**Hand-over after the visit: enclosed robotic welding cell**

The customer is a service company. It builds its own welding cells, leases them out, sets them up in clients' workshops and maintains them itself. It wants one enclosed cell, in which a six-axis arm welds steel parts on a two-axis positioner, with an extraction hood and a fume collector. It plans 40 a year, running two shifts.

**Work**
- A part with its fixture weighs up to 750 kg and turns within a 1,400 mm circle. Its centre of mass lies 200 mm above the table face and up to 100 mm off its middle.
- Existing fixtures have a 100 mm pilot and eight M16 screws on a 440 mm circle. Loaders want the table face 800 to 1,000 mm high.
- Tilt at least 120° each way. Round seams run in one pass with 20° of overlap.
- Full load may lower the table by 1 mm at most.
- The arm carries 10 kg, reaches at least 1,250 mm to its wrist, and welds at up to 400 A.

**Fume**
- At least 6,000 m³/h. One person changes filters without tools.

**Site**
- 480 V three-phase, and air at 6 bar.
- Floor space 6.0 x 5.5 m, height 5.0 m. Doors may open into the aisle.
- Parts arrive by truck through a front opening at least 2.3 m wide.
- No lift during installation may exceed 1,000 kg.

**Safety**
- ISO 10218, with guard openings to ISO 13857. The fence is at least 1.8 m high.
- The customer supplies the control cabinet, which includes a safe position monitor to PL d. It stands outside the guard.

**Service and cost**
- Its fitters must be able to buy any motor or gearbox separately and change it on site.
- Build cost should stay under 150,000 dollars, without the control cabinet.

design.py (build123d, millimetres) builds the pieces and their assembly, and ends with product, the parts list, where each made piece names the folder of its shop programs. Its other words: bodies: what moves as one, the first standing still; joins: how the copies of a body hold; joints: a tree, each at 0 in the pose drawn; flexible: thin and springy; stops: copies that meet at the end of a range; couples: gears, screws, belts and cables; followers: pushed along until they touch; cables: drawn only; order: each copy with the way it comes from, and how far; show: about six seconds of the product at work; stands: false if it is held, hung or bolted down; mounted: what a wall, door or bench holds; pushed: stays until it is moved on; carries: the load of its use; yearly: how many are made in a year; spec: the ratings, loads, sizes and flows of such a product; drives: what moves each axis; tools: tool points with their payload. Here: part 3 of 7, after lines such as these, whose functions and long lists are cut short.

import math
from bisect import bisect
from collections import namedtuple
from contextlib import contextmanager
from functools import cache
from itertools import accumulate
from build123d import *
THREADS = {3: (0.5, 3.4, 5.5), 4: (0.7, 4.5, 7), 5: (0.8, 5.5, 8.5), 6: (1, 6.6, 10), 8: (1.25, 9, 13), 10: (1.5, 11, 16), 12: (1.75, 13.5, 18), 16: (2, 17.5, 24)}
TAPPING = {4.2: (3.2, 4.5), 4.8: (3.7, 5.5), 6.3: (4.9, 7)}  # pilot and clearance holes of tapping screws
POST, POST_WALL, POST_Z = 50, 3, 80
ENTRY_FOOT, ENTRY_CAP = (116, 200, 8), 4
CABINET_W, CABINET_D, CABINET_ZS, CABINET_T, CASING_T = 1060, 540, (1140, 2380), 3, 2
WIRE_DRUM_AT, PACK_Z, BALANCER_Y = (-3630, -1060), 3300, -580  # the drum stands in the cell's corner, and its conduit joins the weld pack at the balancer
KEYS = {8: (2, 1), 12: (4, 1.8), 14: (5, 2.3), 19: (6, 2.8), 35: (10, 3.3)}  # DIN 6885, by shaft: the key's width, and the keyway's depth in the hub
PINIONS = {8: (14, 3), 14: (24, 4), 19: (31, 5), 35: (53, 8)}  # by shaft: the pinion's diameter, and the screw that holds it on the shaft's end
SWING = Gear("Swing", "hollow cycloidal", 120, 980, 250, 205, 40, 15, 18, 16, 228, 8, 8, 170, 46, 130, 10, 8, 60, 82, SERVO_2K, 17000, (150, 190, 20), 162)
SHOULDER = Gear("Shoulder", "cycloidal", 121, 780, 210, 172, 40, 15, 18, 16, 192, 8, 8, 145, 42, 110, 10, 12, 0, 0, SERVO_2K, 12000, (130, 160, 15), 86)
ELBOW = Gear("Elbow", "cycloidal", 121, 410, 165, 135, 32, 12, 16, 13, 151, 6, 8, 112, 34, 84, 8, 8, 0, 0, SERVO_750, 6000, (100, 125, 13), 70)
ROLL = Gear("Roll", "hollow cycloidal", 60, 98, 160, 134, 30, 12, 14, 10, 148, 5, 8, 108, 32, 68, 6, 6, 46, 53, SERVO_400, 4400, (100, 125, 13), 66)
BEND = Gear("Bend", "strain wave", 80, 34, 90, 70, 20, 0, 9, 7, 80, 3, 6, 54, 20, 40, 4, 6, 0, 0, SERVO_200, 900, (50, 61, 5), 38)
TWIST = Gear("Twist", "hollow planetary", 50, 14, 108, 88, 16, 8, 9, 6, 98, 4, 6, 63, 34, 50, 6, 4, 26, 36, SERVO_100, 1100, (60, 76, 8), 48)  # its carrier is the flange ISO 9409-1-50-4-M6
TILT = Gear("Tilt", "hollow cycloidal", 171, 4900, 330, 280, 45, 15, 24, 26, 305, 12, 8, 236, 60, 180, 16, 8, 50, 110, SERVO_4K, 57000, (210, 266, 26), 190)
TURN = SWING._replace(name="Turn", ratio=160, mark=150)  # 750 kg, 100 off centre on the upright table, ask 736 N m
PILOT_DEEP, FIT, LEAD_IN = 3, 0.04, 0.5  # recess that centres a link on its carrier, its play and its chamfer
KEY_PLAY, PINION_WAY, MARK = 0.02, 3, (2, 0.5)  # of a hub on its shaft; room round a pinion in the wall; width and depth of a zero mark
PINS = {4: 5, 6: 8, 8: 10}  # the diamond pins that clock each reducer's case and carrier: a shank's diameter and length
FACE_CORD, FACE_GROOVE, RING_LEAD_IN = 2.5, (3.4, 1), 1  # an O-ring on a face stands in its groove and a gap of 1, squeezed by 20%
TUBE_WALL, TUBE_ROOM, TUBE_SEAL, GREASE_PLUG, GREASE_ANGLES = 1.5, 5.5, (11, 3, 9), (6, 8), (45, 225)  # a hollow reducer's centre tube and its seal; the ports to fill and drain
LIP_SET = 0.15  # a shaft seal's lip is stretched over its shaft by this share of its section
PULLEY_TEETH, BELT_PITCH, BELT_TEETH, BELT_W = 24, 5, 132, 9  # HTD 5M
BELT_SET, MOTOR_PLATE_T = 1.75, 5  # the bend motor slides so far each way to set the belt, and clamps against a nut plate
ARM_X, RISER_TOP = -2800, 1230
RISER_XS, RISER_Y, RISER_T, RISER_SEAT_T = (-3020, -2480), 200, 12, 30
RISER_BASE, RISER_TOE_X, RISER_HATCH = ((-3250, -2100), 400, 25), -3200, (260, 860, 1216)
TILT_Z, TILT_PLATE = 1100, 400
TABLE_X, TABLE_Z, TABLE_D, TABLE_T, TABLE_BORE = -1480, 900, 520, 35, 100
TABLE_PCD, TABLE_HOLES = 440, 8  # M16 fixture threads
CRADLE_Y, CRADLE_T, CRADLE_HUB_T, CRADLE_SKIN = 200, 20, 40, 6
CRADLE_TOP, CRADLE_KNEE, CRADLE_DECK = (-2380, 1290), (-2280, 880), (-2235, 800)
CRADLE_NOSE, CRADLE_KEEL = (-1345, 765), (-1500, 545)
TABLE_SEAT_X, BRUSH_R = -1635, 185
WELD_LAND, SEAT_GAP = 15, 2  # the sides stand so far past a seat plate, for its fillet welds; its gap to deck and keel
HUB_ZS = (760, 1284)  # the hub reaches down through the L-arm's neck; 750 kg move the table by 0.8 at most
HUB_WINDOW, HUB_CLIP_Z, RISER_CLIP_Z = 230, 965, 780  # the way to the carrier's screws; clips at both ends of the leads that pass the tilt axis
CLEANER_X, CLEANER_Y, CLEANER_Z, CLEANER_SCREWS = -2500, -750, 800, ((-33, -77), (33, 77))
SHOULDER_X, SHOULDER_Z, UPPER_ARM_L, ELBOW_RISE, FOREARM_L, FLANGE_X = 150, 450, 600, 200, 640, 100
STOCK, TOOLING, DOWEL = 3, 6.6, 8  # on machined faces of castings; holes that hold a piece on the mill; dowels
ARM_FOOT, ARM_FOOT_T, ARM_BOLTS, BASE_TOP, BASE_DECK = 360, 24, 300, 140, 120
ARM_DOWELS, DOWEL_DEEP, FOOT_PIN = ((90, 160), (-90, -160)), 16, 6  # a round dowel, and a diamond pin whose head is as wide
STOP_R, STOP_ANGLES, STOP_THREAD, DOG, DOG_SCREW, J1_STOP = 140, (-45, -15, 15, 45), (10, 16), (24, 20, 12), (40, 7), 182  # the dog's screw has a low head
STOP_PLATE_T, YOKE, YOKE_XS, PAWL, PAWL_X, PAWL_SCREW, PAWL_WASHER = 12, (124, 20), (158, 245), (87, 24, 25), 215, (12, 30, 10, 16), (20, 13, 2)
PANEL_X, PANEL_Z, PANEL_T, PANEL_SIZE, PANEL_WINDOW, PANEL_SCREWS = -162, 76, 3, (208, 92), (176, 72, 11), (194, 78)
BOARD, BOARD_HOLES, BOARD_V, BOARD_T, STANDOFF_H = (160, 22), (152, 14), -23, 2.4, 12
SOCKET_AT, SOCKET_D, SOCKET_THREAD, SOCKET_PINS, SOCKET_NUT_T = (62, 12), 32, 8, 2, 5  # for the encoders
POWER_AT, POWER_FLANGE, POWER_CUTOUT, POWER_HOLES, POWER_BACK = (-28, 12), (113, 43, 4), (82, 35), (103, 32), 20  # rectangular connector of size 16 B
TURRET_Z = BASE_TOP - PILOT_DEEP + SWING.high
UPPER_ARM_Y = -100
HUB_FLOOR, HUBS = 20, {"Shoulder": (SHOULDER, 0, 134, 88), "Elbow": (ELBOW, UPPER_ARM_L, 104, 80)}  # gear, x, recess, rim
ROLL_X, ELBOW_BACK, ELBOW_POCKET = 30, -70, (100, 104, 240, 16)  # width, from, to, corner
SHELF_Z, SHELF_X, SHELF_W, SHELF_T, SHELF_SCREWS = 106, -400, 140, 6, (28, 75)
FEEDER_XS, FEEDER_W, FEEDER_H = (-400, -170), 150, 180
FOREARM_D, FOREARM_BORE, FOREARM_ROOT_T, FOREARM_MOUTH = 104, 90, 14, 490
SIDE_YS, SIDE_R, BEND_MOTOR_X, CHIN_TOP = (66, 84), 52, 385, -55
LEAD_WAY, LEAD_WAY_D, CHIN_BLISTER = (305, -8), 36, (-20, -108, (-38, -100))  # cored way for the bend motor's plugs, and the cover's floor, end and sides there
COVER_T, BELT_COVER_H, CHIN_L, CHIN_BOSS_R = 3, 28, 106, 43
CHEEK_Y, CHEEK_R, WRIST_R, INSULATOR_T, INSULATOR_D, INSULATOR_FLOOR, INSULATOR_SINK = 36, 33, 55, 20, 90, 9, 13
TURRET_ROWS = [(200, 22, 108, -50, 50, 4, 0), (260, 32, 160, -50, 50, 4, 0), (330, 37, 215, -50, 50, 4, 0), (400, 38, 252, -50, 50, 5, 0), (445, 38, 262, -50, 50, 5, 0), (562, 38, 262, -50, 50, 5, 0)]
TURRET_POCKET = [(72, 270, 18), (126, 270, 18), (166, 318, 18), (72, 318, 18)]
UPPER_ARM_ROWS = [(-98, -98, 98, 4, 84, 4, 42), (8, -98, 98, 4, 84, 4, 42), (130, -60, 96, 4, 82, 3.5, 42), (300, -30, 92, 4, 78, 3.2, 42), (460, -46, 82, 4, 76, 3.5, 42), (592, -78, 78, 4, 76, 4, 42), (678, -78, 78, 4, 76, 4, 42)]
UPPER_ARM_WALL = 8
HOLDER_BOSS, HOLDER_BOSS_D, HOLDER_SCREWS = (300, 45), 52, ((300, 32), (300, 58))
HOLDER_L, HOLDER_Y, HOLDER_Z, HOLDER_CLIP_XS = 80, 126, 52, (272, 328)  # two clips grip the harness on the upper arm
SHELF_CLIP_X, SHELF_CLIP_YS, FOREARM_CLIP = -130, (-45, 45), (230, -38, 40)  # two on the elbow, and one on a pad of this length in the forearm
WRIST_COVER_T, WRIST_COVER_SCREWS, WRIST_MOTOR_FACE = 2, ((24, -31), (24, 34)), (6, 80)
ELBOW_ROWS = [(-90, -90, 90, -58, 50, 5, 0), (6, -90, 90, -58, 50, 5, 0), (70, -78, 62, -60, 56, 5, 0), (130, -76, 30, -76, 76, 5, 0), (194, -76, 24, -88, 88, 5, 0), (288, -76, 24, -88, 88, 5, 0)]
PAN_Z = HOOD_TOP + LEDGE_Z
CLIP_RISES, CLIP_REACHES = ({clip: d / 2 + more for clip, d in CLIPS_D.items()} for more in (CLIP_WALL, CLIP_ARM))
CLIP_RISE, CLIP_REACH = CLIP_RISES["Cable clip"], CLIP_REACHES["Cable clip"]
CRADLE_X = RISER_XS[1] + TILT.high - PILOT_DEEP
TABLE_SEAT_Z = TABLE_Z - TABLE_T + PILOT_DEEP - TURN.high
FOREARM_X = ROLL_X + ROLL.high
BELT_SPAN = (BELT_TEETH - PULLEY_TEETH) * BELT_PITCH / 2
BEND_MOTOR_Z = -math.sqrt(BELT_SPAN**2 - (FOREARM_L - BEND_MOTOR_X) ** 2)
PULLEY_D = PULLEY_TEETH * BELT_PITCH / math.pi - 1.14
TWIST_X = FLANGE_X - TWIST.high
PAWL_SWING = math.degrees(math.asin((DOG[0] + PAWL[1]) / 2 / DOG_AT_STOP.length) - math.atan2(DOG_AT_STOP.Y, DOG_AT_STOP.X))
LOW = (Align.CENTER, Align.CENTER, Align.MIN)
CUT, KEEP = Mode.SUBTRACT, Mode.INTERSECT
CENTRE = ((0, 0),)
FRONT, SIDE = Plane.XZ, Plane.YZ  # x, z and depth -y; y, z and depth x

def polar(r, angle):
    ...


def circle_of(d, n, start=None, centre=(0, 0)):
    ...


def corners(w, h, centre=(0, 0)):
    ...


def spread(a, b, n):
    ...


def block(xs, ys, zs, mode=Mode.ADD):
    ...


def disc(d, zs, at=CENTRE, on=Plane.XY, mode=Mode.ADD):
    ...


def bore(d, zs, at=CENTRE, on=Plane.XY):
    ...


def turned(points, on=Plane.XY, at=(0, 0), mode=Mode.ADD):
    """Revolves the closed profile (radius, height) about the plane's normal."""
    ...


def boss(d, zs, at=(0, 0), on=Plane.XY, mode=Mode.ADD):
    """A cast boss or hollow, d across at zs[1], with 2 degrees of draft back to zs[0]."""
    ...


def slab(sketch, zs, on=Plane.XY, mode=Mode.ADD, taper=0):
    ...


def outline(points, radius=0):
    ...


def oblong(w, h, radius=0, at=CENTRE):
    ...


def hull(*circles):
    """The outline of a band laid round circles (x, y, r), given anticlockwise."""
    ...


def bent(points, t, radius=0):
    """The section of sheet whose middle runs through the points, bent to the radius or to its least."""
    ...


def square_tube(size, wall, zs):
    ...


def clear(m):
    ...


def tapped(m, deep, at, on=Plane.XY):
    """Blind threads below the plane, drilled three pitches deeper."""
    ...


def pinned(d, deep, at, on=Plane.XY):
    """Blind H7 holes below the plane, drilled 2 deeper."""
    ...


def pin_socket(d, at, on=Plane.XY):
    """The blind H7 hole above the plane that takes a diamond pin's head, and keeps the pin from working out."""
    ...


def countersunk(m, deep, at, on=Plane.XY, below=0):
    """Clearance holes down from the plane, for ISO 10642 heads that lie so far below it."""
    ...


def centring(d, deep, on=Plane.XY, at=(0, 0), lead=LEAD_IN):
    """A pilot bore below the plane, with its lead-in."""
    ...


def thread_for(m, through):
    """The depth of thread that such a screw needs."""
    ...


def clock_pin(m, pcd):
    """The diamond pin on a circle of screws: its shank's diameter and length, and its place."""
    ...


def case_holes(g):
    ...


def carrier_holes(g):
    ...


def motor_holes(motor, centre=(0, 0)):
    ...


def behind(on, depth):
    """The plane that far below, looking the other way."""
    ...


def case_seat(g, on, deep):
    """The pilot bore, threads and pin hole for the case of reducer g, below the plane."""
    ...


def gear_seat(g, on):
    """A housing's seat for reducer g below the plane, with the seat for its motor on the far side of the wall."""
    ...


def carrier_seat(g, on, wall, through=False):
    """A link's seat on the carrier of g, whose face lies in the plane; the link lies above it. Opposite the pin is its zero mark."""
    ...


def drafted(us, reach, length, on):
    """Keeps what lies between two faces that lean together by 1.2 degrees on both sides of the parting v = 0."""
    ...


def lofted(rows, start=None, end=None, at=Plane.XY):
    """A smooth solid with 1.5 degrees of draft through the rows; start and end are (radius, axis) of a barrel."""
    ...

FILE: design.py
def make_balancer():  # hangs under the roof at z = 0; its rope and the saddle that carries the weld pack are drawn fixed
    saddle_z = PACK_Z - PAN_Z
    with BuildPart() as p:
        turned([(0, 16), (4, 16), (4, 0), (20, 0), (20, -6), (8, -6), (8, -40), (1.5, -40), (1.5, saddle_z), (0, saddle_z)])
        disc(130, (-30, 30), [(0, -100)], SIDE)
        disc(56, (-60, 60), [(0, saddle_z)], FRONT)
        bore(50, (-60, 60), [(0, saddle_z)], FRONT)
    return p.part


# ======== Bought drives. A motor's flange and a reducer's seat lie on z = 0, and their outputs look up. Insides


def key(d, zs):
    width, deep = KEYS[d]
    block((0, d / 2 + deep - 0.3), (-width / 2, width / 2), zs)


def keyed_bore(d, zs):
    width, deep = KEYS[d]
    bore(d + KEY_PLAY, zs)
    block((0, d / 2 + deep), (-(width + KEY_PLAY) / 2, (width + KEY_PLAY) / 2), zs, CUT)


def face_groove(d, on):
    """For an O-ring of that middle diameter, below the plane."""
    width, deep = FACE_GROOVE
    turned([((d - width) / 2, 0), ((d + width) / 2, 0), ((d + width) / 2, -deep), ((d - width) / 2, -deep)], on, mode=CUT)


def motor_ring(m):
    return m.pilot - 7


def plugs(m):
    """Where the power and brake lead and the encoder's lead end."""
    return (0, 0.6 * m.size, -m.body - m.brake / 2), (0, 0.52 * m.size, -m.body - m.brake - (m.encoder + 4 - m.size / 10) / 2)


def make_motor_stator(m):
    with BuildPart() as p:
        slab(oblong(m.size, m.size, m.size / 12), (0, -m.flange))
        slab(outline(circle_of(1.04 * m.size, 8)), (-m.flange, -m.body))
        disc(m.pilot - FIT, (0, PILOT_DEEP))
        bore(0.6 * m.size, (-m.flange - 2, 4 - m.body))
        bore(m.shaft + 0.06, (PILOT_DEEP, -m.body))
        bore(clear(m.m), (0, -m.flange), motor_holes(m))
        if m.shaft in PINIONS:
            face_groove(motor_ring(m), Plane.XY.offset(PILOT_DEEP))
    return p.part


def make_motor_rotor(m):
    with BuildPart() as p:
        disc(m.shaft, (-m.body - m.brake - m.encoder / 2, m.reach))
        chamfer(p.edges().filter_by(GeomType.CIRCLE).sort_by(Axis.Z)[-1], LEAD_IN)
        disc(0.6 * m.size - 1, (-m.flange - 2.05, 4.05 - m.body))
        key(m.shaft, (max(m.reach - 18, 6), m.reach - 1))
        if m.shaft in PINIONS:
            screw = PINIONS[m.shaft][1]
            bore(screw, (m.reach, m.reach - 3 * screw))
    return p.part


def make_motor_brake(m):
    with BuildPart() as p:
        disc(0.9 * m.size, (-m.body, -m.body - m.brake))
        block((-0.16 * m.size, 0.16 * m.size), (0, plugs(m)[0][1]), (-m.body - 3, -m.body - m.brake + 3))  # keyed plug for power and brake
        bore(m.shaft + 1, (-m.body, -m.body - m.brake))
    return p.part


def make_motor_encoder(m):
    top = -m.body - m.brake
    with BuildPart() as p:
        disc(0.8 * m.size, (top, top - m.encoder))
        fillet(p.edges().filter_by(GeomType.CIRCLE).sort_by(Axis.Z)[0], m.size / 12)
        block((-0.1 * m.size, 0.1 * m.size), (0, plugs(m)[1][1]), (top - 4, top - m.encoder + m.size / 10))  # keyed plug
        bore(m.shaft + 1, (top, top - m.encoder / 2 - 1))
    return p.part


def gear_inside(g):
    """Where the carrier begins, where the main bearings and the seal stand, and the seal's outer diameter."""
    floor, seal = g.back - g.depth + 1, g.high - 6 - g.high // 8
    return floor, [floor + 1] * (g.od > 120) + [seal - 1 - g.bearing[2]], seal, (g.out + g.pilot) // 2 - 4


def pinion_size(g):
    return PINIONS[g.motor.shaft][0] if g.wall else g.motor.shaft


def pinion_floor(g):
    """Where the head of the end screw bears, and that screw."""
    screw = PINIONS[g.motor.shaft][1]
    return g.motor.reach - g.depth - g.wall + 0.8 * screw, screw


def pilot_ring(g):
    """Middle diameter, cord and height of the O-ring on the case's pilot; it is squeezed by 20%."""
    cord = 3 if g.od > 120 else 2
    return g.pilot - 0.8 * cord, cord, -2 * cord


def bore_ring(g):
    return g.bore + 8


def grease_ports(g):
    """On the flange's rim, looking out."""
    return [Plane((*polar(g.od / 2, angle), g.flange / 2), (0, 0, 1), (*polar(1, angle), 0)) for angle in GREASE_ANGLES if "cycloidal" in g.kind]


def make_gear_case(g):
    (floor, bearings, seal, seal_d), (_, outer, high), (pin, _, pin_at) = gear_inside(g), g.bearing, clock_pin(g.m, g.pcd)
    with BuildPart() as p:
        disc(g.pilot - FIT, (1 - g.depth, g.high - 6))
        chamfer(p.edges().filter_by(GeomType.CIRCLE).sort_by(Axis.Z)[0], 0.8)
        disc(g.od, (0, g.flange))
        bore(g.out + 1, (floor - 1, g.high))
        for z in bearings:
            bore(outer, (z, z + high))
        bore(seal_d, (seal, g.high))
        bore(pinion_size(g) + (0.6 if g.wall else 0.06), (-g.depth, floor), [(g.offset, 0)])
        bore(clear(g.m), (0, g.flange), case_holes(g))
        pin_socket(pin, pin_at)
        with Locations(Rot(0, 0, 270 if g.name in HUBS else 180) * Pos(g.pilot / 2, 0, g.flange)):  # the link's mark stands here at the axis's zero
            Box(2 * MARK[1], MARK[0], g.high, align=LOW, mode=CUT)
        for port in grease_ports(g):
            bore(GREASE_PLUG[0], (0, -GREASE_PLUG[1]), on=port)
            bore(GREASE_PLUG[0] - 2, (0, (g.out - g.od) / 2), on=port)
        if g.wall:
            _, cord, z = pilot_ring(g)
            root, half = g.pilot / 2 - 0.8 * cord, 0.675 * cord
            turned([(root, z - half), (g.pilot / 2, z - half), (g.pilot / 2, z + half), (root, z + half)], mode=CUT)
        if g.bore:
            bore(2 * g.offset - pinion_size(g) + 1, (floor - g.back / 2 - 1, floor))
            disc(g.bore + 2 * TUBE_WALL, (1 - g.depth, floor + TUBE_SEAL[2] + 1))  # the centre tube keeps the grease from the leads
            bore(g.bore, (-g.depth, g.high))
            face_groove(bore_ring(g), behind(Plane.XY, g.depth - 1))
    return p.part


def make_gear_carrier(g):
    (floor, bearings, _, _), (inner, outer, high), (pin, _, pin_at) = gear_inside(g), g.bearing, clock_pin(g.out_m, g.out_pcd)
    with BuildPart() as p:
        disc(g.out - FIT, (floor, g.high))
        chamfer(p.edges().filter_by(GeomType.CIRCLE), LEAD_IN)
        for z in bearings:
            turned([((inner - FIT) / 2, z - 0.05), (outer / 2, z - 0.05), (outer / 2, z + high + 0.05), ((inner - FIT) / 2, z + high + 0.05)], mode=CUT)
        bore(g.out_m, (g.high, g.high - 2.4 * g.out_m), carrier_holes(g))
        pin_socket(pin, pin_at, behind(Plane.XY, -g.high))
        if g.bore:
            disc(2 * g.offset - pinion_size(g) - 0.4, (floor - g.back / 2, floor))  # the centre gear, which the pinion meets
            bore(g.bore + TUBE_ROOM, (-g.depth, g.high))
            bore(g.bore + TUBE_SEAL[0], (floor + TUBE_SEAL[1], floor + TUBE_SEAL[2]))
        else:
            bore(pinion_size(g) + 0.4, (floor, floor + g.back))
    return p.part


def make_gear_bearing(g):  # both rings as one
    inner, outer, high = g.bearing
    with BuildPart() as p:
        disc(outer, (0, high))
        bore(inner, (0, high))
    return p.part


def make_gear_seal(g):
    _, _, seal, d = gear_inside(g)
    with BuildPart() as p:
        turned([((g.out - LIP_SET * (d - g.out)) / 2, (seal + g.high - 6) / 2), (g.out / 2 + 1, seal), (d / 2, seal), (d / 2, g.high - 6), (g.out / 2 + 1, g.high - 6)])
    return p.part


def make_tube_seal(g):
    (low, top), lip, r = (gear_inside(g)[0] + z for z in TUBE_SEAL[1:]), (g.bore + FIT) / 2 + TUBE_WALL, (g.bore + TUBE_SEAL[0]) / 2
    with BuildPart() as p:
        turned([(lip - LIP_SET * (r - lip), (low + top) / 2), (lip + 1, low), (r, low), (r, top), (lip + 1, top)])
    return p.part


def make_grease_plug():  # its taper thread is not drawn
    d, length = GREASE_PLUG
    with BuildPart() as p:
        disc(d, (-length, -0.5))
        slab(outline(circle_of(0.58 * d, 6)), (0, -length / 2), mode=CUT)
    return p.part


def make_gear_input(g):
    m, r, top = g.motor, pinion_size(g) / 2, gear_inside(g)[0] + (0 if g.bore else g.back) - 0.3
    with BuildPart() as p:
        if g.wall:  # a pinion, screwed against the end of the motor's shaft; its teeth are not drawn
            low, (floor, screw) = PILOT_DEEP + 2 - g.depth - g.wall, pinion_floor(g)
            turned([(0, low), (r, low), (r, top - 1), (r - 1, top), (0, top)])
            keyed_bore(m.shaft, (low, m.reach - g.depth - g.wall))
            centring(m.shaft + KEY_PLAY, 1, behind(Plane.XY, -low))
            bore(clear(screw), (low, top))
            bore(THREADS[screw][2] + 1, (floor, top))
        else:  # the wave generator's shaft, for a pulley
            disc(m.shaft, (-m.reach, top))
            chamfer(p.edges().filter_by(GeomType.CIRCLE).sort_by(Axis.Z)[0], LEAD_IN)
            key(m.shaft, (1 - m.reach, 18 - m.reach))
    return p.part


def make_pulley(flanged):  # HTD 5M, teeth simplified; the belt slides onto the plain one from the side
    with BuildPart() as p:
        disc(PULLEY_D, (0, 16))
        for z in (1.5, 13.5) * flanged:
            disc(PULLEY_D + 6, (z, z + 1))
        keyed_bore(BEND.motor.shaft, (0, 16))
        bore(4, (0, -PULLEY_D), [(0, 8)], SIDE)  # set screw, opposite the key
    return p.part


def make_belt():
    with BuildPart() as p:
        for grow, mode in ((2, Mode.ADD), (0, CUT)):
            slab(hull((0, 0, PULLEY_D / 2 + grow), (BELT_SPAN, 0, PULLEY_D / 2 + grow)), (-BELT_W / 2, BELT_W / 2), mode=mode)
    return p.part


# ======== Riser and positioner, in the cell's own x and z

TILT_SEAT = Plane((RISER_XS[1], 0, TILT_Z), (0, 0, -1), (1, 0, 0))
TABLE_SEAT = Plane((TABLE_X, 0, TABLE_SEAT_Z), (-1, 0, 0), (0, 0, 1))
# Each seat plate is set on the far side, the near side is laid on it, and both are welded to it with fillets of 8: the full load gives them 16 MPa.
SUNK = (3, 2)  # of a reducer's and a motor's seat below the faces of their plate
TILT_BACK = RISER_XS[1] - TILT.depth - TILT.wall - SUNK[1]
RISER_SEAT_Z = RISER_TOP + SUNK[1] - RISER_SEAT_T
HATCH_SCREWS = corners(RISER_HATCH[0] + 40, RISER_HATCH[2] - RISER_HATCH[1] - 100, (0, (RISER_HATCH[1] + RISER_HATCH[2]) / 2))
RISER_EARTH, RISER_PORT_Z, RISER_PORT_D = (110, 810), 100, 60
RISER_PANEL = Plane((RISER_XS[0], 0, 520), (0, -1, 0), (-1, 0, 0))
JUNCTION_SEAT, JUNCTION_SCREWS = Plane((RISER_XS[0], 0, 340), (0, -1, 0), (-1, 0, 0)), ((-100, 0), (100, 0))
JUNCTION_PORTS = spread(-77, 77, 8)
CRADLE_INSIDE = CRADLE_Y - CRADLE_T
HUB_FACE = Plane((CRADLE_X + CRADLE_HUB_T, 0, HUB_CLIP_Z), (0, -1, 0), (1, 0, 0))
SEAT_TOOLING = {"Tilt plate": corners(350, 300), "Arm seat": corners(ARM_FOOT + 50, ARM_FOOT - 40), "Cradle hub": corners(300, 260), "Table seat": corners(220, 270)}


def make_riser_base():
    (x0, x1), y, t = RISER_BASE
    with BuildPart() as p:
        slab(oblong(x1 - x0, 2 * y, 40, [((x0 + x1) / 2, 0)]), (0, t))
        bore(24, (0, t), [(x, way * (y - 60)) for x in spread(x0 + 60, x1 - 60, 3) for way in (-1, 1)])  # M20 floor anchors
    return p.part


def make_riser_side():  # ends below the arm's seat, so that the face mill passes over it
    (back, front), low, top, eaves = RISER_XS, RISER_BASE[2], TILT_Z + TILT_PLATE / 2, RISER_TOP - WELD_LAND
    with BuildPart() as p:
        slab(outline([(RISER_TOE_X, low), (front + 250, low), (front + 250, low + 60), (front + WELD_LAND, 400), (front + WELD_LAND, top), (TILT_BACK - WELD_LAND, top), (TILT_BACK - 55, eaves),
                      (back, eaves), (back, 600), (RISER_TOE_X, low + 60)]), (0, RISER_T), FRONT)
    return p.part


def make_riser_wall(rear):
    with BuildPart() as p:
        block((0, RISER_T), (-RISER_Y, RISER_Y), (RISER_BASE[2], RISER_SEAT_Z if rear else TILT_Z - TILT_PLATE / 2))
        if rear:  # the tilt motor goes in through the hatch
            width, low, top = RISER_HATCH
            slab(oblong(width, 2 * (top - low), 20, [(0, top)]), (0, RISER_T), SIDE, CUT)
            bore(6, (0, RISER_T), [*HATCH_SCREWS, RISER_EARTH, (-CLIP_REACH, RISER_CLIP_Z)], SIDE)
            bore(RISER_PORT_D, (0, RISER_T), [(0, RISER_PORT_Z)], SIDE)
            slab(oblong(*PANEL_WINDOW, [(0, RISER_PANEL.origin.Z)]), (0, RISER_T), SIDE, CUT)
            bore(4, (0, RISER_T), corners(*PANEL_SCREWS, (0, RISER_PANEL.origin.Z)), SIDE)
            bore(6, (0, RISER_T), [(y, JUNCTION_SEAT.origin.Z) for y, _ in JUNCTION_SCREWS], SIDE)
    return p.part


def make_junction_box():  # its sockets look down
    with BuildPart() as p:
        slab(oblong(220, 50, 6), (0, 6))
        slab(oblong(180, 50, 4), (6, 40))
        disc(14, (25, 37), [(x, 24) for x in JUNCTION_PORTS], FRONT)
        disc(24, (40, 60))  # trunk socket
        bore(clear(6), (0, 6), JUNCTION_SCREWS)
    return p.part


def make_riser_hatch():
    width, low, top = RISER_HATCH
    with BuildPart() as p:
        slab(oblong(width + 80, top - low + 20, 10, [(0, (low + top) / 2 - 10)]), (-CASING_T, 0), SIDE)
        bore(clear(6), (-CASING_T, 0), HATCH_SCREWS, SIDE)
    return p.part


def make_arm_seat():
    top = Plane((ARM_X, 0, RISER_TOP))
    with BuildPart() as p:
        block((RISER_XS[0], TILT_BACK), (-RISER_Y, RISER_Y), (RISER_SEAT_Z, RISER_SEAT_Z + RISER_SEAT_T))
        slab(oblong(ARM_FOOT + 20, 4 * RISER_Y), (0, SUNK[1]), top, CUT)
        bore(16, (0, -RISER_SEAT_T), corners(ARM_BOLTS, ARM_BOLTS), top)
        pinned(DOWEL, DOWEL_DEEP, ARM_DOWELS[:1], top)
        pinned(FOOT_PIN, PINS[FOOT_PIN] + 1, ARM_DOWELS[1:], top)
        bore(TOOLING, (SUNK[1], -RISER_SEAT_T), SEAT_TOOLING["Arm seat"], top)
    return p.part


def drive_plate(piece, shape, g, on):
    thick = g.depth + g.wall
    slab(shape, (SUNK[0], -thick - SUNK[1]), on)
    bore(g.od + 6, (0, SUNK[0]), on=on)
    bore(1.4 * g.motor.size, (0, SUNK[1]), [(g.offset, 0)], behind(on, thick))
    bore(TOOLING, (SUNK[0], -thick - SUNK[1]), SEAT_TOOLING[piece], on)
    gear_seat(g, on)


def make_tilt_plate():
    with BuildPart() as p:
        drive_plate("Tilt plate", oblong(TILT_PLATE, 2 * RISER_Y), TILT, TILT_SEAT)
    return p.part


def make_cradle_hub():
    with BuildPart() as p:
        face, zs = TILT_SEAT.offset(TILT.high), (-PILOT_DEEP, CRADLE_HUB_T - PILOT_DEEP)
        slab(oblong(HUB_ZS[1] - HUB_ZS[0], 2 * CRADLE_INSIDE, at=[(TILT_Z - sum(HUB_ZS) / 2, 0)]), zs, face)
        carrier_seat(TILT, face, CRADLE_HUB_T)
        bore(TOOLING, zs, SEAT_TOOLING["Cradle hub"], face)
        tapped(6, 12, [(CLIP_REACH, 0)], HUB_FACE)
    return p.part

def cradle_front(inset):
    """The line of the L-arm's inner face, from the top of the upright to the table's seat."""
    return [(CRADLE_TOP[0] + 8 - inset, CRADLE_TOP[1]), (CRADLE_KNEE[0] - inset, CRADLE_KNEE[1]), (CRADLE_DECK[0] - 0.6 * inset, CRADLE_DECK[1] - inset), (TABLE_SEAT_X - SEAT_GAP, CRADLE_DECK[1] - inset)]


def nose_seats():
    """The side plate's lower edge and its slanted nose, each with the nose cover's screws."""
    nose = Vector(CRADLE_NOSE[0] - CRADLE_KEEL[0], 0, CRADLE_NOSE[1] - CRADLE_KEEL[1])
    corner = (CRADLE_KEEL[0], 0, CRADLE_KEEL[1])
    return [(Plane(corner, (0, 1, 0), (0, 0, -1)), -100), (Plane(corner, (0, 1, 0), nose.cross(Vector(0, -1, 0))), nose.length - 60)]


def make_cradle_side():
    back = CRADLE_X - WELD_LAND
    with BuildPart() as p:
        slab(outline([(back, CRADLE_TOP[1]), *cradle_front(0)[:3], (CRADLE_NOSE[0], CRADLE_DECK[1]), CRADLE_NOSE, CRADLE_KEEL, (CRADLE_X + 120, CRADLE_KEEL[1]), (back, CRADLE_KEEL[1] + 120 + WELD_LAND)], 8), (0, CRADLE_T), FRONT)
        tapped(5, 12, [(-CRADLE_T / 2, v) for _, v in hub_cover_holes()[:2]], hub_cover_plane()[0])
        for seat, v in nose_seats():
            tapped(5, 12, [(-CRADLE_T / 2, v)], seat)
    return p.part


def make_nose_cover():  # under the table's motor
    (under, _), (slant, reach) = [(seat.offset(CASING_T / 2), v) for seat, v in nose_seats()]
    end, knee = slant.from_local_coords((0, reach + 50)), CRADLE_KEEL[0] + CASING_T / 2 * math.tan(math.radians(slant.z_dir.get_angle(under.z_dir) / 2))
    with BuildPart() as p:
        slab(bent([(TABLE_SEAT_X - 40, under.origin.Z), (knee, under.origin.Z), (end.X, end.Z)], CASING_T), (-CRADLE_Y - 3, CRADLE_Y + 3), FRONT)
        for seat, v in nose_seats():
            bore(clear(5), (-1, CASING_T + 1), [(way * (CRADLE_Y - CRADLE_T / 2), v) for way in (-1, 1)], seat)
    return p.part


def brush_holes():
    return [(TABLE_X - BRUSH_R - 10, y) for y in (-35, 35)]


def make_cradle_deck():  # with the keel, it closes the L-arm to a box from the hub to the table's seat
    front, length = hub_cover_plane()
    rise = lambda z: (z - CRADLE_KNEE[1]) * length / (CRADLE_TOP[1] - CRADLE_KNEE[1])
    with BuildPart() as p:
        slab(bent(cradle_front(CRADLE_SKIN / 2 + 2), CRADLE_SKIN), (-CRADLE_INSIDE, CRADLE_INSIDE), FRONT)
        bore(HUB_WINDOW, (0, -20), [(0, rise(TILT_Z))], front)
        bore(20, (0, -20), [(-CLIP_REACH, rise(HUB_CLIP_Z))], front)  # for the clip's screw
        bore(6, (0, TABLE_Z), brush_holes())
        bore(30, (0, TABLE_Z), [(TABLE_X - BRUSH_R - 10, 0)])  # for the return lead
    return p.part


def make_cradle_keel():  # the underside and the back
    inset = CRADLE_SKIN / 2 + 2
    x, z = CRADLE_X + inset, CRADLE_KEEL[1] + inset
    with BuildPart() as p:
        slab(bent([(x, HUB_ZS[0] - SEAT_GAP), (x, z + 118), (x + 118, z), (TABLE_SEAT_X - 30, z)], CRADLE_SKIN), (-CRADLE_INSIDE, CRADLE_INSIDE), FRONT)
    return p.part


def hub_cover_plane():
    top, knee = cradle_front(0)[:2]
    way = (Vector(top[0], 0, top[1]) - Vector(knee[0], 0, knee[1]))
    return Plane((knee[0], 0, knee[1]), (0, 1, 0), Vector(0, 1, 0).cross(way).normalized()), way.length


def hub_cover_holes():
    return corners(2 * CRADLE_Y - CRADLE_T, hub_cover_plane()[1] - 100, (0, hub_cover_plane()[1] / 2))


def make_hub_cover():
    with BuildPart() as p:
        slab(oblong(2 * CRADLE_Y + 6, hub_cover_plane()[1], 4, [(0, hub_cover_plane()[1] / 2)]), (0, CASING_T))
        bore(clear(5), (0, CASING_T), hub_cover_holes())
    return p.part


def table_seat_outline():
    return oblong(CRADLE_NOSE[0] - TABLE_SEAT_X, 2 * CRADLE_INSIDE, at=[(TABLE_X - (TABLE_SEAT_X + CRADLE_NOSE[0]) / 2, 0)])


def make_table_seat():
    with BuildPart() as p:
        drive_plate("Table seat", table_seat_outline(), TURN, TABLE_SEAT)
    return p.part


def make_table():  # its underside is z = 0
    floor = TABLE_T - TURN.out_m - 2
    with BuildPart() as p:
        disc(TABLE_D, (0, TABLE_T))
        chamfer(p.edges().filter_by(GeomType.CIRCLE), LEAD_IN)  # the rim, which the loader's hands meet
        carrier_seat(TURN._replace(bore=0), Plane((0, 0, PILOT_DEEP), TABLE_SEAT.x_dir), TABLE_T, through=True)
        bore(18, (floor, TABLE_T), carrier_holes(TURN))
        bore(TABLE_BORE, (0, TABLE_T))  # H7 pilot for fixtures
        bore(16, (0, TABLE_T), circle_of(TABLE_PCD, TABLE_HOLES))
        bore(DOWEL, (0, TABLE_T), circle_of(TABLE_PCD, 4, 0))  # H7, for the fixtures' dowels
    return p.part


def make_return_brush():  # sprung copper-graphite brush, 30 A a cm2, in its holder on an insulating foot
    with BuildPart() as p:
        slab(oblong(60, 96, 6, [(-6, 0)]), (0, 8))
        slab(oblong(52, 56, 4, [(-6, 0)]), (8, 50))
        slab(oblong(30, 50), (50, TABLE_Z - TABLE_T - CRADLE_DECK[1] + 2))
        bore(clear(6), (0, 8), [(-10, -35), (-10, 35)])
    return p.part


def make_cleaner_post():
    with BuildPart() as p:
        square_tube(POST, POST_WALL, (ENTRY_FOOT[2], CLEANER_Z - ENTRY_FOOT[2]))
    return p.part


def make_cleaner():  # reamer, sprayer and wire cutter
    with BuildPart() as p:
        slab(oblong(140, 210, 10), (0, 170))
        slab(oblong(130, 200, 6), (22, 165), mode=CUT)
        disc(14, (170, 215))
        disc(44, (170, 205), [(0, 70)])
        block((-25, 25), (-90, -55), (170, 200))
        disc(14, (-88, -70), [(50, 40)], SIDE)  # inlet for the site's air
        bore(12, (0, 20), CLEANER_SCREWS)
    return p.part


# ======== Arm. Base and turret have their z from the riser's top

PANEL_PLANE = Plane((PANEL_X, 0, PANEL_Z), (0, -1, 0), (-1, 0, 0))
BOARD_SEAT = Plane((0, BOARD_V, PANEL_T - STANDOFF_H), (1, 0, 0), (0, 0, -1))  # behind a connector panel
SWING_SEAT = Plane((0, 0, TURRET_Z), (-1, 0, 0), (0, 0, -1))
SHOULDER_SEAT = Plane((SHOULDER_X, UPPER_ARM_Y + SHOULDER.high, SHOULDER_Z), (1, 0, 0), (0, -1, 0))
ELBOW_SEAT = Plane((0, UPPER_ARM_Y + ELBOW.high, 0), (1, 0, 0), (0, -1, 0))
ROLL_SEAT = Plane((ROLL_X, 0, ELBOW_RISE), (0, 0, -1), (1, 0, 0))
BEND_SEAT = Plane((FOREARM_L, SIDE_YS[0], 0), (1, 0, 0), (0, -1, 0))
BEND_MOTOR_SEAT = Plane((BEND_MOTOR_X, SIDE_YS[0], BEND_MOTOR_Z), (0, 0, 1), (0, 1, 0))
TWIST_SEAT = Plane((TWIST_X, 0, 0), (0, -1, 0), (1, 0, 0))
UPRIGHT = Plane((0, 0, 0), (0, 0, 1), (0, 1, 0))  # for skins lofted along z and parted on y = 0
TURRET_DECK, TURRET_TOOLING = TURRET_Z + SWING.depth + SWING.wall, circle_of(SWING.pcd, 2)
BELT_WAY = Plane(BEND_MOTOR_SEAT.origin + Vector(0, SIDE_YS[1] - SIDE_YS[0], 0), (FOREARM_L - BEND_MOTOR_X, 0, -BEND_MOTOR_Z), (0, 1, 0))
BELT_COVER_HOLES = corners(BELT_SPAN / 2, 2 * SIDE_R - 16, (BELT_SPAN / 2, 0))
CHIN_HOLES = [(-CHIN_BOSS_R, 0), (0, -CHIN_BOSS_R)]
CHIN_FACE, FOREARM_TOOLING = (130, 96, 12, (BEND_MOTOR_X - FOREARM_L - 5, CHIN_TOP - 48)), ((-170, -85), (-75, 5), (-75, -55))
WRIST_COVER_SIDE = TWIST.motor.size / 2 + WRIST_COVER_T + 6
FOREARM_CLIP_SEAT, CLIP_SINK = behind(Plane((FOREARM_CLIP[0], 0, 0)), FOREARM_D / 2), 0.5


def rounded_turn(points, radius, mode=Mode.ADD):
    """Revolves the profile (radius, height) about z, with the corners between its second point and its last rounded."""
    with BuildSketch(FRONT, mode=Mode.PRIVATE) as s:
        add(outline(points))
        fillet([s.vertices().sort_by_distance(q)[0] for q in points[2:-1]], radius)
    revolve(s.sketch, Axis.Z, mode=mode)


@cache
def base_skin():
    with BuildPart() as p:
        slab(oblong(ARM_FOOT, ARM_FOOT, 30), (-STOCK, ARM_FOOT_T + STOCK), taper=2)
        rounded_turn([(0, ARM_FOOT_T), (174, ARM_FOOT_T), (160, ARM_FOOT_T + 12), (156, BASE_TOP + STOCK), (0, BASE_TOP + STOCK)], 12)
        slab(oblong(100, PANEL_SIZE[0] + 18, 10, [(PANEL_X + 42, 0)]), (ARM_FOOT_T, PANEL_Z + PANEL_SIZE[1] / 2 + 6), taper=2)
    return p.part


def base_core():
    with BuildPart() as p:
        rounded_turn([(0, -STOCK), (148, -STOCK), (143, BASE_DECK - STOCK), (0, BASE_DECK - STOCK)], 12)  # room for a loop of the leads
        slab(oblong(100, PANEL_WINDOW[0] + 8, 12, [(PANEL_X + 62, 0)]), (-STOCK, PANEL_Z + PANEL_WINDOW[1] / 2 + 2), taper=2)
        slab(oblong(ARM_FOOT - 40, ARM_FOOT - 40, 40), (-STOCK, -40), taper=3)  # print
    return p.part


def stop_holes():
    return [polar(STOP_R, angle) for angle in STOP_ANGLES]


def make_base():
    with BuildPart() as p:
        add(base_skin())
        add(base_core(), mode=CUT)
        bore(DOWEL, (0, ARM_FOOT_T + 10), ARM_DOWELS)
        slab(oblong(400, 400), (0, -10), mode=CUT)
        slab(oblong(400, 400), (BASE_TOP, BASE_TOP + 10), mode=CUT)
        bore(34, (ARM_FOOT_T, ARM_FOOT_T + STOCK), corners(ARM_BOLTS, ARM_BOLTS))
        bore(clear(16), (0, ARM_FOOT_T), corners(ARM_BOLTS, ARM_BOLTS))
        bore(SWING.out_pcd + 22, (BASE_DECK - 10, BASE_DECK))
        carrier_seat(SWING, SWING_SEAT.offset(SWING.high), BASE_TOP - PILOT_DEEP - BASE_DECK)
        tapped(*STOP_THREAD, stop_holes(), Plane.XY.offset(BASE_TOP))
        block((PANEL_X - 20, PANEL_X), (-PANEL_SIZE[0] / 2 - 20, PANEL_SIZE[0] / 2 + 20), (ARM_FOOT_T + STOCK + 2, BASE_TOP), CUT)
        slab(oblong(*PANEL_WINDOW), (0, -25), PANEL_PLANE, CUT)
        tapped(4, 9, corners(*PANEL_SCREWS), PANEL_PLANE)
    return p.part


def make_stop_plate():  # on the base's deck
    x, y = YOKE_XS[1], YOKE[0] / 2
    with BuildPart() as p:
        slab(hull((*stop_holes()[0], 18), (x, -y, 10), (x, y, 10), (*stop_holes()[-1], 18)), (0, STOP_PLATE_T))
        bore(SWING.pcd, (0, STOP_PLATE_T))
        countersunk(STOP_THREAD[0], STOP_PLATE_T, stop_holes(), Plane.XY.offset(STOP_PLATE_T))
        bore(PAWL_SCREW[2], (0, STOP_PLATE_T), [(PAWL_X, 0)])
    return p.part


def make_stop_yoke():  # its cheeks stand right behind the pawl where the dog meets it
    (width, t), (length, bar, _) = YOKE, PAWL
    flanks = [(PAWL_X + bar / 2 / math.sin(math.radians(PAWL_SWING)), 0)]
    flanks += [(flanks[0][0] + u, v) for u, v in (polar(2 * length, 180 + way * PAWL_SWING) for way in (-1, 1))]
    with BuildPart() as p:
        slab(oblong(YOKE_XS[1] - YOKE_XS[0], width, 4, [(sum(YOKE_XS) / 2, 0)]), (0, t))
        slab(outline(flanks) & oblong(2 * PAWL_X, 2 * width), (0, t), mode=CUT)
        bore(bar + 6, (0, t), [(PAWL_X, 0)])
    return p.part


def make_stop_pawl():  # its pivot is the origin
    length, bar, t = PAWL
    with BuildPart() as p:
        slab(hull((0, 0, bar / 2), (3 - length, bar / 2 - 3, 3), (3 - length, 3 - bar / 2, 3)), (0, t))
        bore(PAWL_SCREW[0] + 0.1, (0, t))
    return p.part


def make_connector_panel():
    with BuildPart() as p:
        slab(oblong(*PANEL_SIZE, 6), (0, PANEL_T))
        bore(clear(4), (0, PANEL_T), corners(*PANEL_SCREWS))
        bore(4.2, (0, PANEL_T), corners(*BOARD_HOLES, (0, BOARD_V)))
        bore(SOCKET_D + 0.3, (0, PANEL_T), [SOCKET_AT])
        slab(oblong(*POWER_CUTOUT, 3, [POWER_AT]), (0, PANEL_T), mode=CUT)
        bore(4, (0, PANEL_T), corners(*POWER_HOLES, POWER_AT))
    return p.part


def make_power_socket(coding):  # its coding pin stands at -1 on the arm and at 1 on the riser; a yoke at its back clamps the leads
    length, width, t = POWER_FLANGE
    with BuildPart() as p:
        slab(oblong(length, width, 4), (0, t))
        slab(oblong(length - 20, width - 1, 6), (t, 29))
        slab(oblong(*POWER_CUTOUT, 3), (16, 29), mode=CUT)
        disc(4, (16, 28), [(36 * coding, 12)])
        slab(oblong(POWER_CUTOUT[0] - 2, POWER_CUTOUT[1] - 2, 3), (0, -POWER_BACK))
        bore(clear(4), (0, t), corners(*POWER_HOLES))
    return p.part


def make_socket(coding):  # round socket with an M32 x 1.5 body; its key stands at -1 on the arm and at 1 on the riser
    with BuildPart() as p:
        turned([(11, -SOCKET_THREAD), (SOCKET_D / 2, -SOCKET_THREAD), (SOCKET_D / 2, 0), (19.5, 0), (19.5, 4), (16.5, 4), (16.5, 26), (14, 26), (14, 12), (0, 12), (0, SOCKET_PINS), (11, SOCKET_PINS)])
        block((12 * coding, 15 * coding), (-1.5, 1.5), (12, 24))
    return p.part


def make_socket_nut():
    with BuildPart() as p:
        slab(outline(circle_of(41.6, 6)), (0, SOCKET_NUT_T))
        bore(SOCKET_D, (0, SOCKET_NUT_T))
    return p.part


def make_standoff():  # self-clinching M3
    with BuildPart() as p:
        disc(4.2, (0, STANDOFF_H))
        bore(3, (0, STANDOFF_H))
    return p.part


def make_brake_board():
    with BuildPart() as p:
        slab(oblong(*BOARD), (0, BOARD_T))
        bore(3.2, (0, BOARD_T), corners(*BOARD_HOLES))
    return p.part


@cache
def turret_skin():
    with BuildPart() as p:
        slab(hull((0, 0, SWING.od / 2 + 3), (-SWING.offset, 0, 76)), (TURRET_Z - 10, TURRET_DECK + 10))
        drafted((TURRET_Z - STOCK - 2, TURRET_DECK + STOCK + 2), 135, 200, Plane((0, 0, 0), (0, 0, 1), (-1, 0, 0)))
        add(lofted(TURRET_ROWS, end=(112, "z"), at=UPRIGHT))
        boss(SHOULDER.od + 2, (-40, STOCK), on=SHOULDER_SEAT)
        boss(SHOULDER.pilot - 10, (STOCK, STOCK - SHOULDER.depth), on=SHOULDER_SEAT, mode=CUT)
        boss(152, (-60, -1), (SHOULDER_X, SHOULDER_Z), FRONT, CUT)  # cup round the motor
        for way in (-1, 1):  # a pocket on each side of the column's web
            slab(hull(*TURRET_POCKET), (55 * way, 8 * way), FRONT, CUT, 2)
    return p.part


def turret_core():
    with BuildPart() as p:
        turned([(0, 45), (SWING.pilot / 2 - 4, 45), (SWING.pilot / 2 - 4, STOCK - SWING.depth), (SWING.bore / 2 - 4, STOCK - SWING.depth), (SWING.bore / 2 - 4, -100), (0, -100)], SWING_SEAT)
    return p.part


def make_turret():
    with BuildPart() as p:
        add(turret_skin())
        add(turret_core(), mode=CUT)
        slab(oblong(400, 400), (0, 10), SWING_SEAT, CUT)
        block((-170, -SWING.offset + SWING.motor.size / 2 + 4), (-140, 140), (TURRET_DECK, TURRET_DECK + 10), CUT)
        gear_seat(SWING._replace(bore=0), SWING_SEAT)
        bore(SWING.bore, (0, -SWING.depth - SWING.wall - STOCK - 3), on=SWING_SEAT)
        bore(TOOLING, (0, -70), TURRET_TOOLING, SWING_SEAT)
        tapped(DOG[2], thread_for(DOG[2], DOG[1]), [(STOP_R, 0)], SWING_SEAT)
        bore(SHOULDER.od + 10, (0, 10), on=SHOULDER_SEAT)
        bore(148, (-SHOULDER.depth - SHOULDER.wall, -70), on=SHOULDER_SEAT)
        gear_seat(SHOULDER, SHOULDER_SEAT)
    return p.part


def make_harness_bush():  # grips the leads where they leave the turret's bore; its slit is not drawn
    with BuildPart() as p:
        disc(SWING.bore + 0.6, (-SWING.wall, 0))
        bore(37, (-SWING.wall, 0))
    return p.part


@cache
def upper_arm_skin():  # x from the shoulder; the carriers' faces lie on z = 0
    with BuildPart() as p:
        add(lofted(UPPER_ARM_ROWS, (98, "z"), (78, "z")))
        for g, x, recess, rim in HUBS.values():
            boss(g.out + 18, (30, -PILOT_DEEP - STOCK), (x, 0))
            boss(recess + 26, (50, rim + STOCK), (x, 0))
        boss(HOLDER_BOSS_D, (11, -PILOT_DEEP - STOCK), HOLDER_BOSS)
    return p.part


@cache
def upper_arm_core():
    wall, rows = UPPER_ARM_WALL, [(50, -84, 96, *UPPER_ARM_ROWS[1][3:]), *UPPER_ARM_ROWS[2:5], (560, -70, 78, *UPPER_ARM_ROWS[5][3:])]
    with BuildPart() as p:
        add(lofted([(x, y0 + wall + 1, y1 - wall, z0 + wall, z1 - wall, n, mid) for x, y0, y1, z0, z1, n, mid in rows]))
        for g, x, recess, rim in HUBS.values():
            bore(g.out + 8, (0, HUB_FLOOR + STOCK), [(x, 0)])
            boss(recess, (rim + 30, HUB_FLOOR + STOCK - 1), (x, 0))
    return p.part


def hub_cap_holes(name, x=0):
    return circle_of(HUBS[name][2] + 16, 3, 180 if name == "Shoulder" else 0, (x, 0))


def make_upper_arm():
    with BuildPart() as p:
        add(upper_arm_skin())
        add(upper_arm_core(), mode=CUT)
        for name, (g, x, recess, rim) in HUBS.items():
            bore(g.out + 30, (-PILOT_DEEP, -20), [(x, 0)])
            bore(recess + 40, (rim, rim + 20), [(x, 0)])
            bore(recess - 3, (HUB_FLOOR, HUB_FLOOR + 10), [(x, 0)])
            carrier_seat(g, Plane((x, 0, 0)), HUB_FLOOR, through=True)
            bore(25, (0, HUB_FLOOR), [(x, 0)])
            tapped(4, 9, hub_cap_holes(name, x), Plane.XY.offset(rim))
        bore(HOLDER_BOSS_D + 8, (-PILOT_DEEP, -20), [HOLDER_BOSS])
        bore(6, (-PILOT_DEEP, 18), HOLDER_SCREWS)
    return p.part


def holder_threads():
    return [(x, HOLDER_Z - CLIP_REACHES["Harness clip"]) for x in HOLDER_CLIP_XS]


def make_harness_holder():  # on the upper arm, in its frame
    (x, y), z = HOLDER_BOSS, -PILOT_DEEP - SHELF_T / 2
    with BuildPart() as p:
        slab(bent([(y - HOLDER_BOSS_D / 2, z), (HOLDER_Y - SHELF_T / 2, z), (HOLDER_Y - SHELF_T / 2, HOLDER_Z + 10)], SHELF_T), (x - HOLDER_L / 2, x + HOLDER_L / 2), SIDE)
        bore(clear(6), (0, -PILOT_DEEP - SHELF_T), HOLDER_SCREWS)
        bore(6, (-HOLDER_Y, SHELF_T - HOLDER_Y), holder_threads(), FRONT)
    return p.part


def make_hub_cap(name):
    with BuildPart() as p:
        disc(HUBS[name][2] + 28, (0, CASING_T))
        bore(clear(4), (0, CASING_T), hub_cap_holes(name))
    return p.part


def elbow_pocket(less=0):
    width, low, top, corner = ELBOW_POCKET
    return oblong(width - 2 * less, top - low - 2 * less, corner - less, [(0, (low + top) / 2)])


@cache
def elbow_skin():  # the origin is on the elbow's axis, and x runs along the forearm
    with BuildPart() as p:
        disc(ROLL.od + 4, (-45, 2 * STOCK), on=ROLL_SEAT)
        drafted((ROLL_X - 45, ROLL_X + STOCK + 2), 90, 400, Plane.XY)
        add(lofted(ELBOW_ROWS, (90, "z"), (88, "y"), UPRIGHT))
        boss(ELBOW.od + 2, (-40, STOCK), on=ELBOW_SEAT)
    return p.part


def elbow_cores():
    with BuildPart() as across:
        floor = STOCK - ELBOW.depth
        turned([(0, 35), (ELBOW.pilot / 2 - 5, 35), (ELBOW.pilot / 2 - 3, STOCK), (ELBOW.pilot / 2 - 4, floor), (12, floor), (12, floor - ELBOW.wall - 2 * STOCK),
                (62, floor - ELBOW.wall - 2 * STOCK), (64, -60), (62, -150), (0, -150)], ELBOW_SEAT)
    with BuildPart() as along:
        disc(ROLL.pilot - 8, (45, STOCK - ROLL.depth), on=ROLL_SEAT)
        disc(ROLL.bore - 8, (0, -60), on=ROLL_SEAT)
        slab(elbow_pocket(STOCK), (ROLL_X - ROLL.depth - ROLL.wall - STOCK, ELBOW_BACK - 50), SIDE)
    return across.part, along.part


def shelf_holes():
    return [(way * SHELF_SCREWS[0], SHELF_SCREWS[1]) for way in (-1, 1)]


def make_elbow():
    with BuildPart() as p:
        add(elbow_skin())
        add(elbow_cores(), mode=CUT)
        bore(ELBOW.od + 10, (0, 10), on=ELBOW_SEAT)
        bore(120, (-ELBOW.depth - ELBOW.wall, -60), on=ELBOW_SEAT)
        gear_seat(ELBOW, ELBOW_SEAT)
        bore(ROLL.od + 8, (0, 10), on=ROLL_SEAT)
        block((ELBOW_BACK - 30, ELBOW_BACK), (-100, 100), (50, 300), CUT)
        slab(elbow_pocket(), (ROLL_X - ROLL.depth - ROLL.wall, ELBOW_BACK), SIDE, CUT)
        gear_seat(ROLL, ROLL_SEAT)
        tapped(8, 16, [(-y, z) for y, z in shelf_holes()], Plane((ELBOW_BACK, 0, 0), (0, -1, 0), (-1, 0, 0)))
    return p.part


def feeder_holes():
    return corners(FEEDER_XS[1] - FEEDER_XS[0] - 60, SHELF_W - 40, (sum(FEEDER_XS) / 2, 0))


def shelf_threads():
    return [(SHELF_CLIP_X - CLIP_REACHES["Harness clip"], y) for y in SHELF_CLIP_YS]


def make_feeder_shelf():
    x, z = ELBOW_BACK - SHELF_T / 2, SHELF_Z - SHELF_T / 2
    with BuildPart() as p:
        slab(bent([(x, 54), (x, z), (SHELF_X, z)], SHELF_T), (-SHELF_W / 2, SHELF_W / 2), FRONT)
        bore(clear(8), (ELBOW_BACK - SHELF_T, ELBOW_BACK), shelf_holes(), SIDE)
        bore(clear(6), (SHELF_Z - SHELF_T, SHELF_Z), feeder_holes())
        bore(6, (SHELF_Z - SHELF_T, SHELF_Z), shelf_threads())
    return p.part


def make_feeder():  # four-roll wire drive on an insulating foot
    y, top = FEEDER_W / 2, SHELF_Z + FEEDER_H
    with BuildPart() as p:
        slab(outline([(-y, SHELF_Z), (y, SHELF_Z), (y, top - 30), (y - 30, top), (30 - y, top), (-y, top - 30)], 5), FEEDER_XS, SIDE)
        block((FEEDER_XS[0] + 4, FEEDER_XS[1] - 4), (4 - y, y - 4), (SHELF_Z + 18, top - 32), CUT)
        disc(36, (FEEDER_XS[1], FEEDER_XS[1] + 20), [(0, ELBOW_RISE)], SIDE)
        disc(24, (FEEDER_XS[0] - 20, FEEDER_XS[0]), [(0, ELBOW_RISE)], SIDE)
        for z in spread(SHELF_Z + 40, top - 50, 5):  # louvres
            for way in (-1, 1):
                block((FEEDER_XS[0] + 50, FEEDER_XS[1] - 50), (way * y, way * (y - 2)), (z, z + 5), CUT)
        bore(6, (SHELF_Z, SHELF_Z + 14), feeder_holes())
    return p.part


@cache
def forearm_skin():  # x along its axis, from the elbow's
    root, r = FOREARM_X - PILOT_DEEP - STOCK, FOREARM_D / 2
    with BuildPart() as side:
        slab(hull((BEND_MOTOR_X, BEND_MOTOR_Z, SIDE_R), (FOREARM_L, 0, SIDE_R), (BEND_MOTOR_X - 10, 0, SIDE_R - 3)), (-SIDE_YS[0] + 10, -SIDE_YS[1] - 10), FRONT)
        drafted((SIDE_YS[0] - STOCK - 2, SIDE_YS[1] + STOCK + 2), 150, 800, SIDE)
    with BuildPart() as p:
        with BuildSketch():
            with BuildLine():
                Polyline((root + 28, r + 10), (root, r + 10), (root - 2, 0), (FOREARM_MOUTH + 2, 0), (FOREARM_MOUTH, r), (root + 130, r))
                Spline((root + 130, r), (root + 28, r + 10), tangents=((-1, 0), (-1, 0)))
            make_face()
        revolve(axis=Axis.X)
        slab(hull((BEND_MOTOR_X - 20, 0, 26), (FOREARM_MOUTH - 32, 0, 26)), (-30, -SIDE_YS[0]), FRONT)
        add(side.part)
    return p.part


def forearm_core():
    x, z, length = FOREARM_CLIP
    with BuildPart() as p:
        disc(FOREARM_BORE, (FOREARM_X + FOREARM_ROOT_T + 2, FOREARM_MOUTH + 60), on=SIDE)
        block((x - length / 2, x + length / 2), (-FOREARM_D, FOREARM_D), (z, -FOREARM_D), CUT)
        disc(ROLL.bore - 6, (0, FOREARM_MOUTH), on=SIDE)
        boss(LEAD_WAY_D, (-20, -FOREARM_D / 2 - 20), LEAD_WAY)
    return p.part


def make_forearm():
    root, motor = Plane((FOREARM_X, 0, 0), ROLL_SEAT.x_dir, ROLL_SEAT.z_dir), BEND.motor
    with BuildPart() as p:
        add(forearm_skin())
        add(forearm_core(), mode=CUT)
        bore(200, (-PILOT_DEEP, -20), on=root)
        bore(ROLL.out_pcd + 12, (FOREARM_ROOT_T, FOREARM_ROOT_T + 3), on=root)
        carrier_seat(ROLL, root, FOREARM_ROOT_T)
        block((0, 800), (SIDE_YS[1], SIDE_YS[1] + 20), (-200, 200), CUT)
        bore(2 * SIDE_R + 8, (0, 10), on=BEND_SEAT)
        slab(oblong(*CHIN_FACE[:3], CHIN_FACE[3:]), (0, 10), BEND_SEAT, CUT)
        bore(TOOLING, (10, -30), FOREARM_TOOLING, BEND_SEAT)
        thick = SIDE_YS[1] - SIDE_YS[0]
        case_seat(BEND, BEND_SEAT, thick)
        bore(motor.pilot + 2 * BELT_SET, (0, thick), on=BEND_MOTOR_SEAT)
        bore(motor.m + 2 * BELT_SET, (0, thick), motor_holes(motor), BEND_MOTOR_SEAT)
        bore(TAPPING[4.2][1], (0, thick), CHIN_HOLES, BEND_MOTOR_SEAT)
        tapped(4, 10, BELT_COVER_HOLES, BELT_WAY)
        countersunk(6, FOREARM_D / 2, CENTRE, FOREARM_CLIP_SEAT, CLIP_SINK)
    return p.part


def make_motor_plate():
    m = BEND.motor
    with BuildPart() as p:
        slab(oblong(m.size + 4, m.size + 4, 6), (0, MOTOR_PLATE_T))
        bore(46, (0, MOTOR_PLATE_T))
        bore(m.m, (0, MOTOR_PLATE_T), motor_holes(m))
    return p.part


def make_belt_cover():
    with BuildPart() as p:
        slab(hull((0, 0, SIDE_R), (BELT_SPAN, 0, SIDE_R)), (0, BELT_COVER_H))
        fillet(p.edges().group_by(Axis.Z)[-1], 10)
        offset(amount=-COVER_T, openings=p.faces().sort_by(Axis.Z)[0])
        disc(14, (0, BELT_COVER_H - 5), BELT_COVER_HOLES)
        bore(9, (6, BELT_COVER_H), BELT_COVER_HOLES)
        bore(clear(4), (0, 6), BELT_COVER_HOLES)
    return p.part


def make_chin_cover():  # round the wrist's bend motor and its plugs, in the motor's own frame; it comes off downward
    floor, end, (near, far) = CHIN_BLISTER
    with BuildPart() as p:
        for t, mode in ((0, Mode.ADD), (COVER_T, CUT)):
            rounded_turn([(0, 0), (SIDE_R - 1 - t, 0), (SIDE_R - 1 - t, t - CHIN_L), (0, t - CHIN_L)], 12 - t, mode)
            slab(outline([(end + t, far + t), (0, far + t), (0, near - t), (end + t, near - t)], 12 - t), (floor + t, SIDE_R), SIDE, mode)
        disc(12, (0, -24), CHIN_HOLES)
        bore(TAPPING[4.2][0], (0, -18), CHIN_HOLES)
        block((CHIN_TOP - BEND_MOTOR_Z - 1, 100), (2 * end, -2 * end), (0, -CHIN_L), CUT)
    return p.part


@cache
def wrist_casting():  # the origin is the wrist's centre, and x runs to the flange
    back, face = TWIST_X - TWIST.depth - TWIST.wall, SIDE_YS[0] - BEND.high + PILOT_DEEP
    with BuildPart() as cheek:
        slab(hull((0, 0, CHEEK_R), (TWIST_X - CHEEK_R - 2, 0, CHEEK_R)), (0, -100), FRONT)
        drafted((CHEEK_Y - STOCK, face + STOCK), 40, 100, SIDE)
    with BuildPart() as p:
        slab(hull((0, 0, WRIST_R), (-TWIST.offset, 0, 32)), (0, 100), SIDE)
        drafted((back - STOCK, TWIST_X + STOCK), 60, 100, FRONT)
        add(cheek.part)
    return p.part
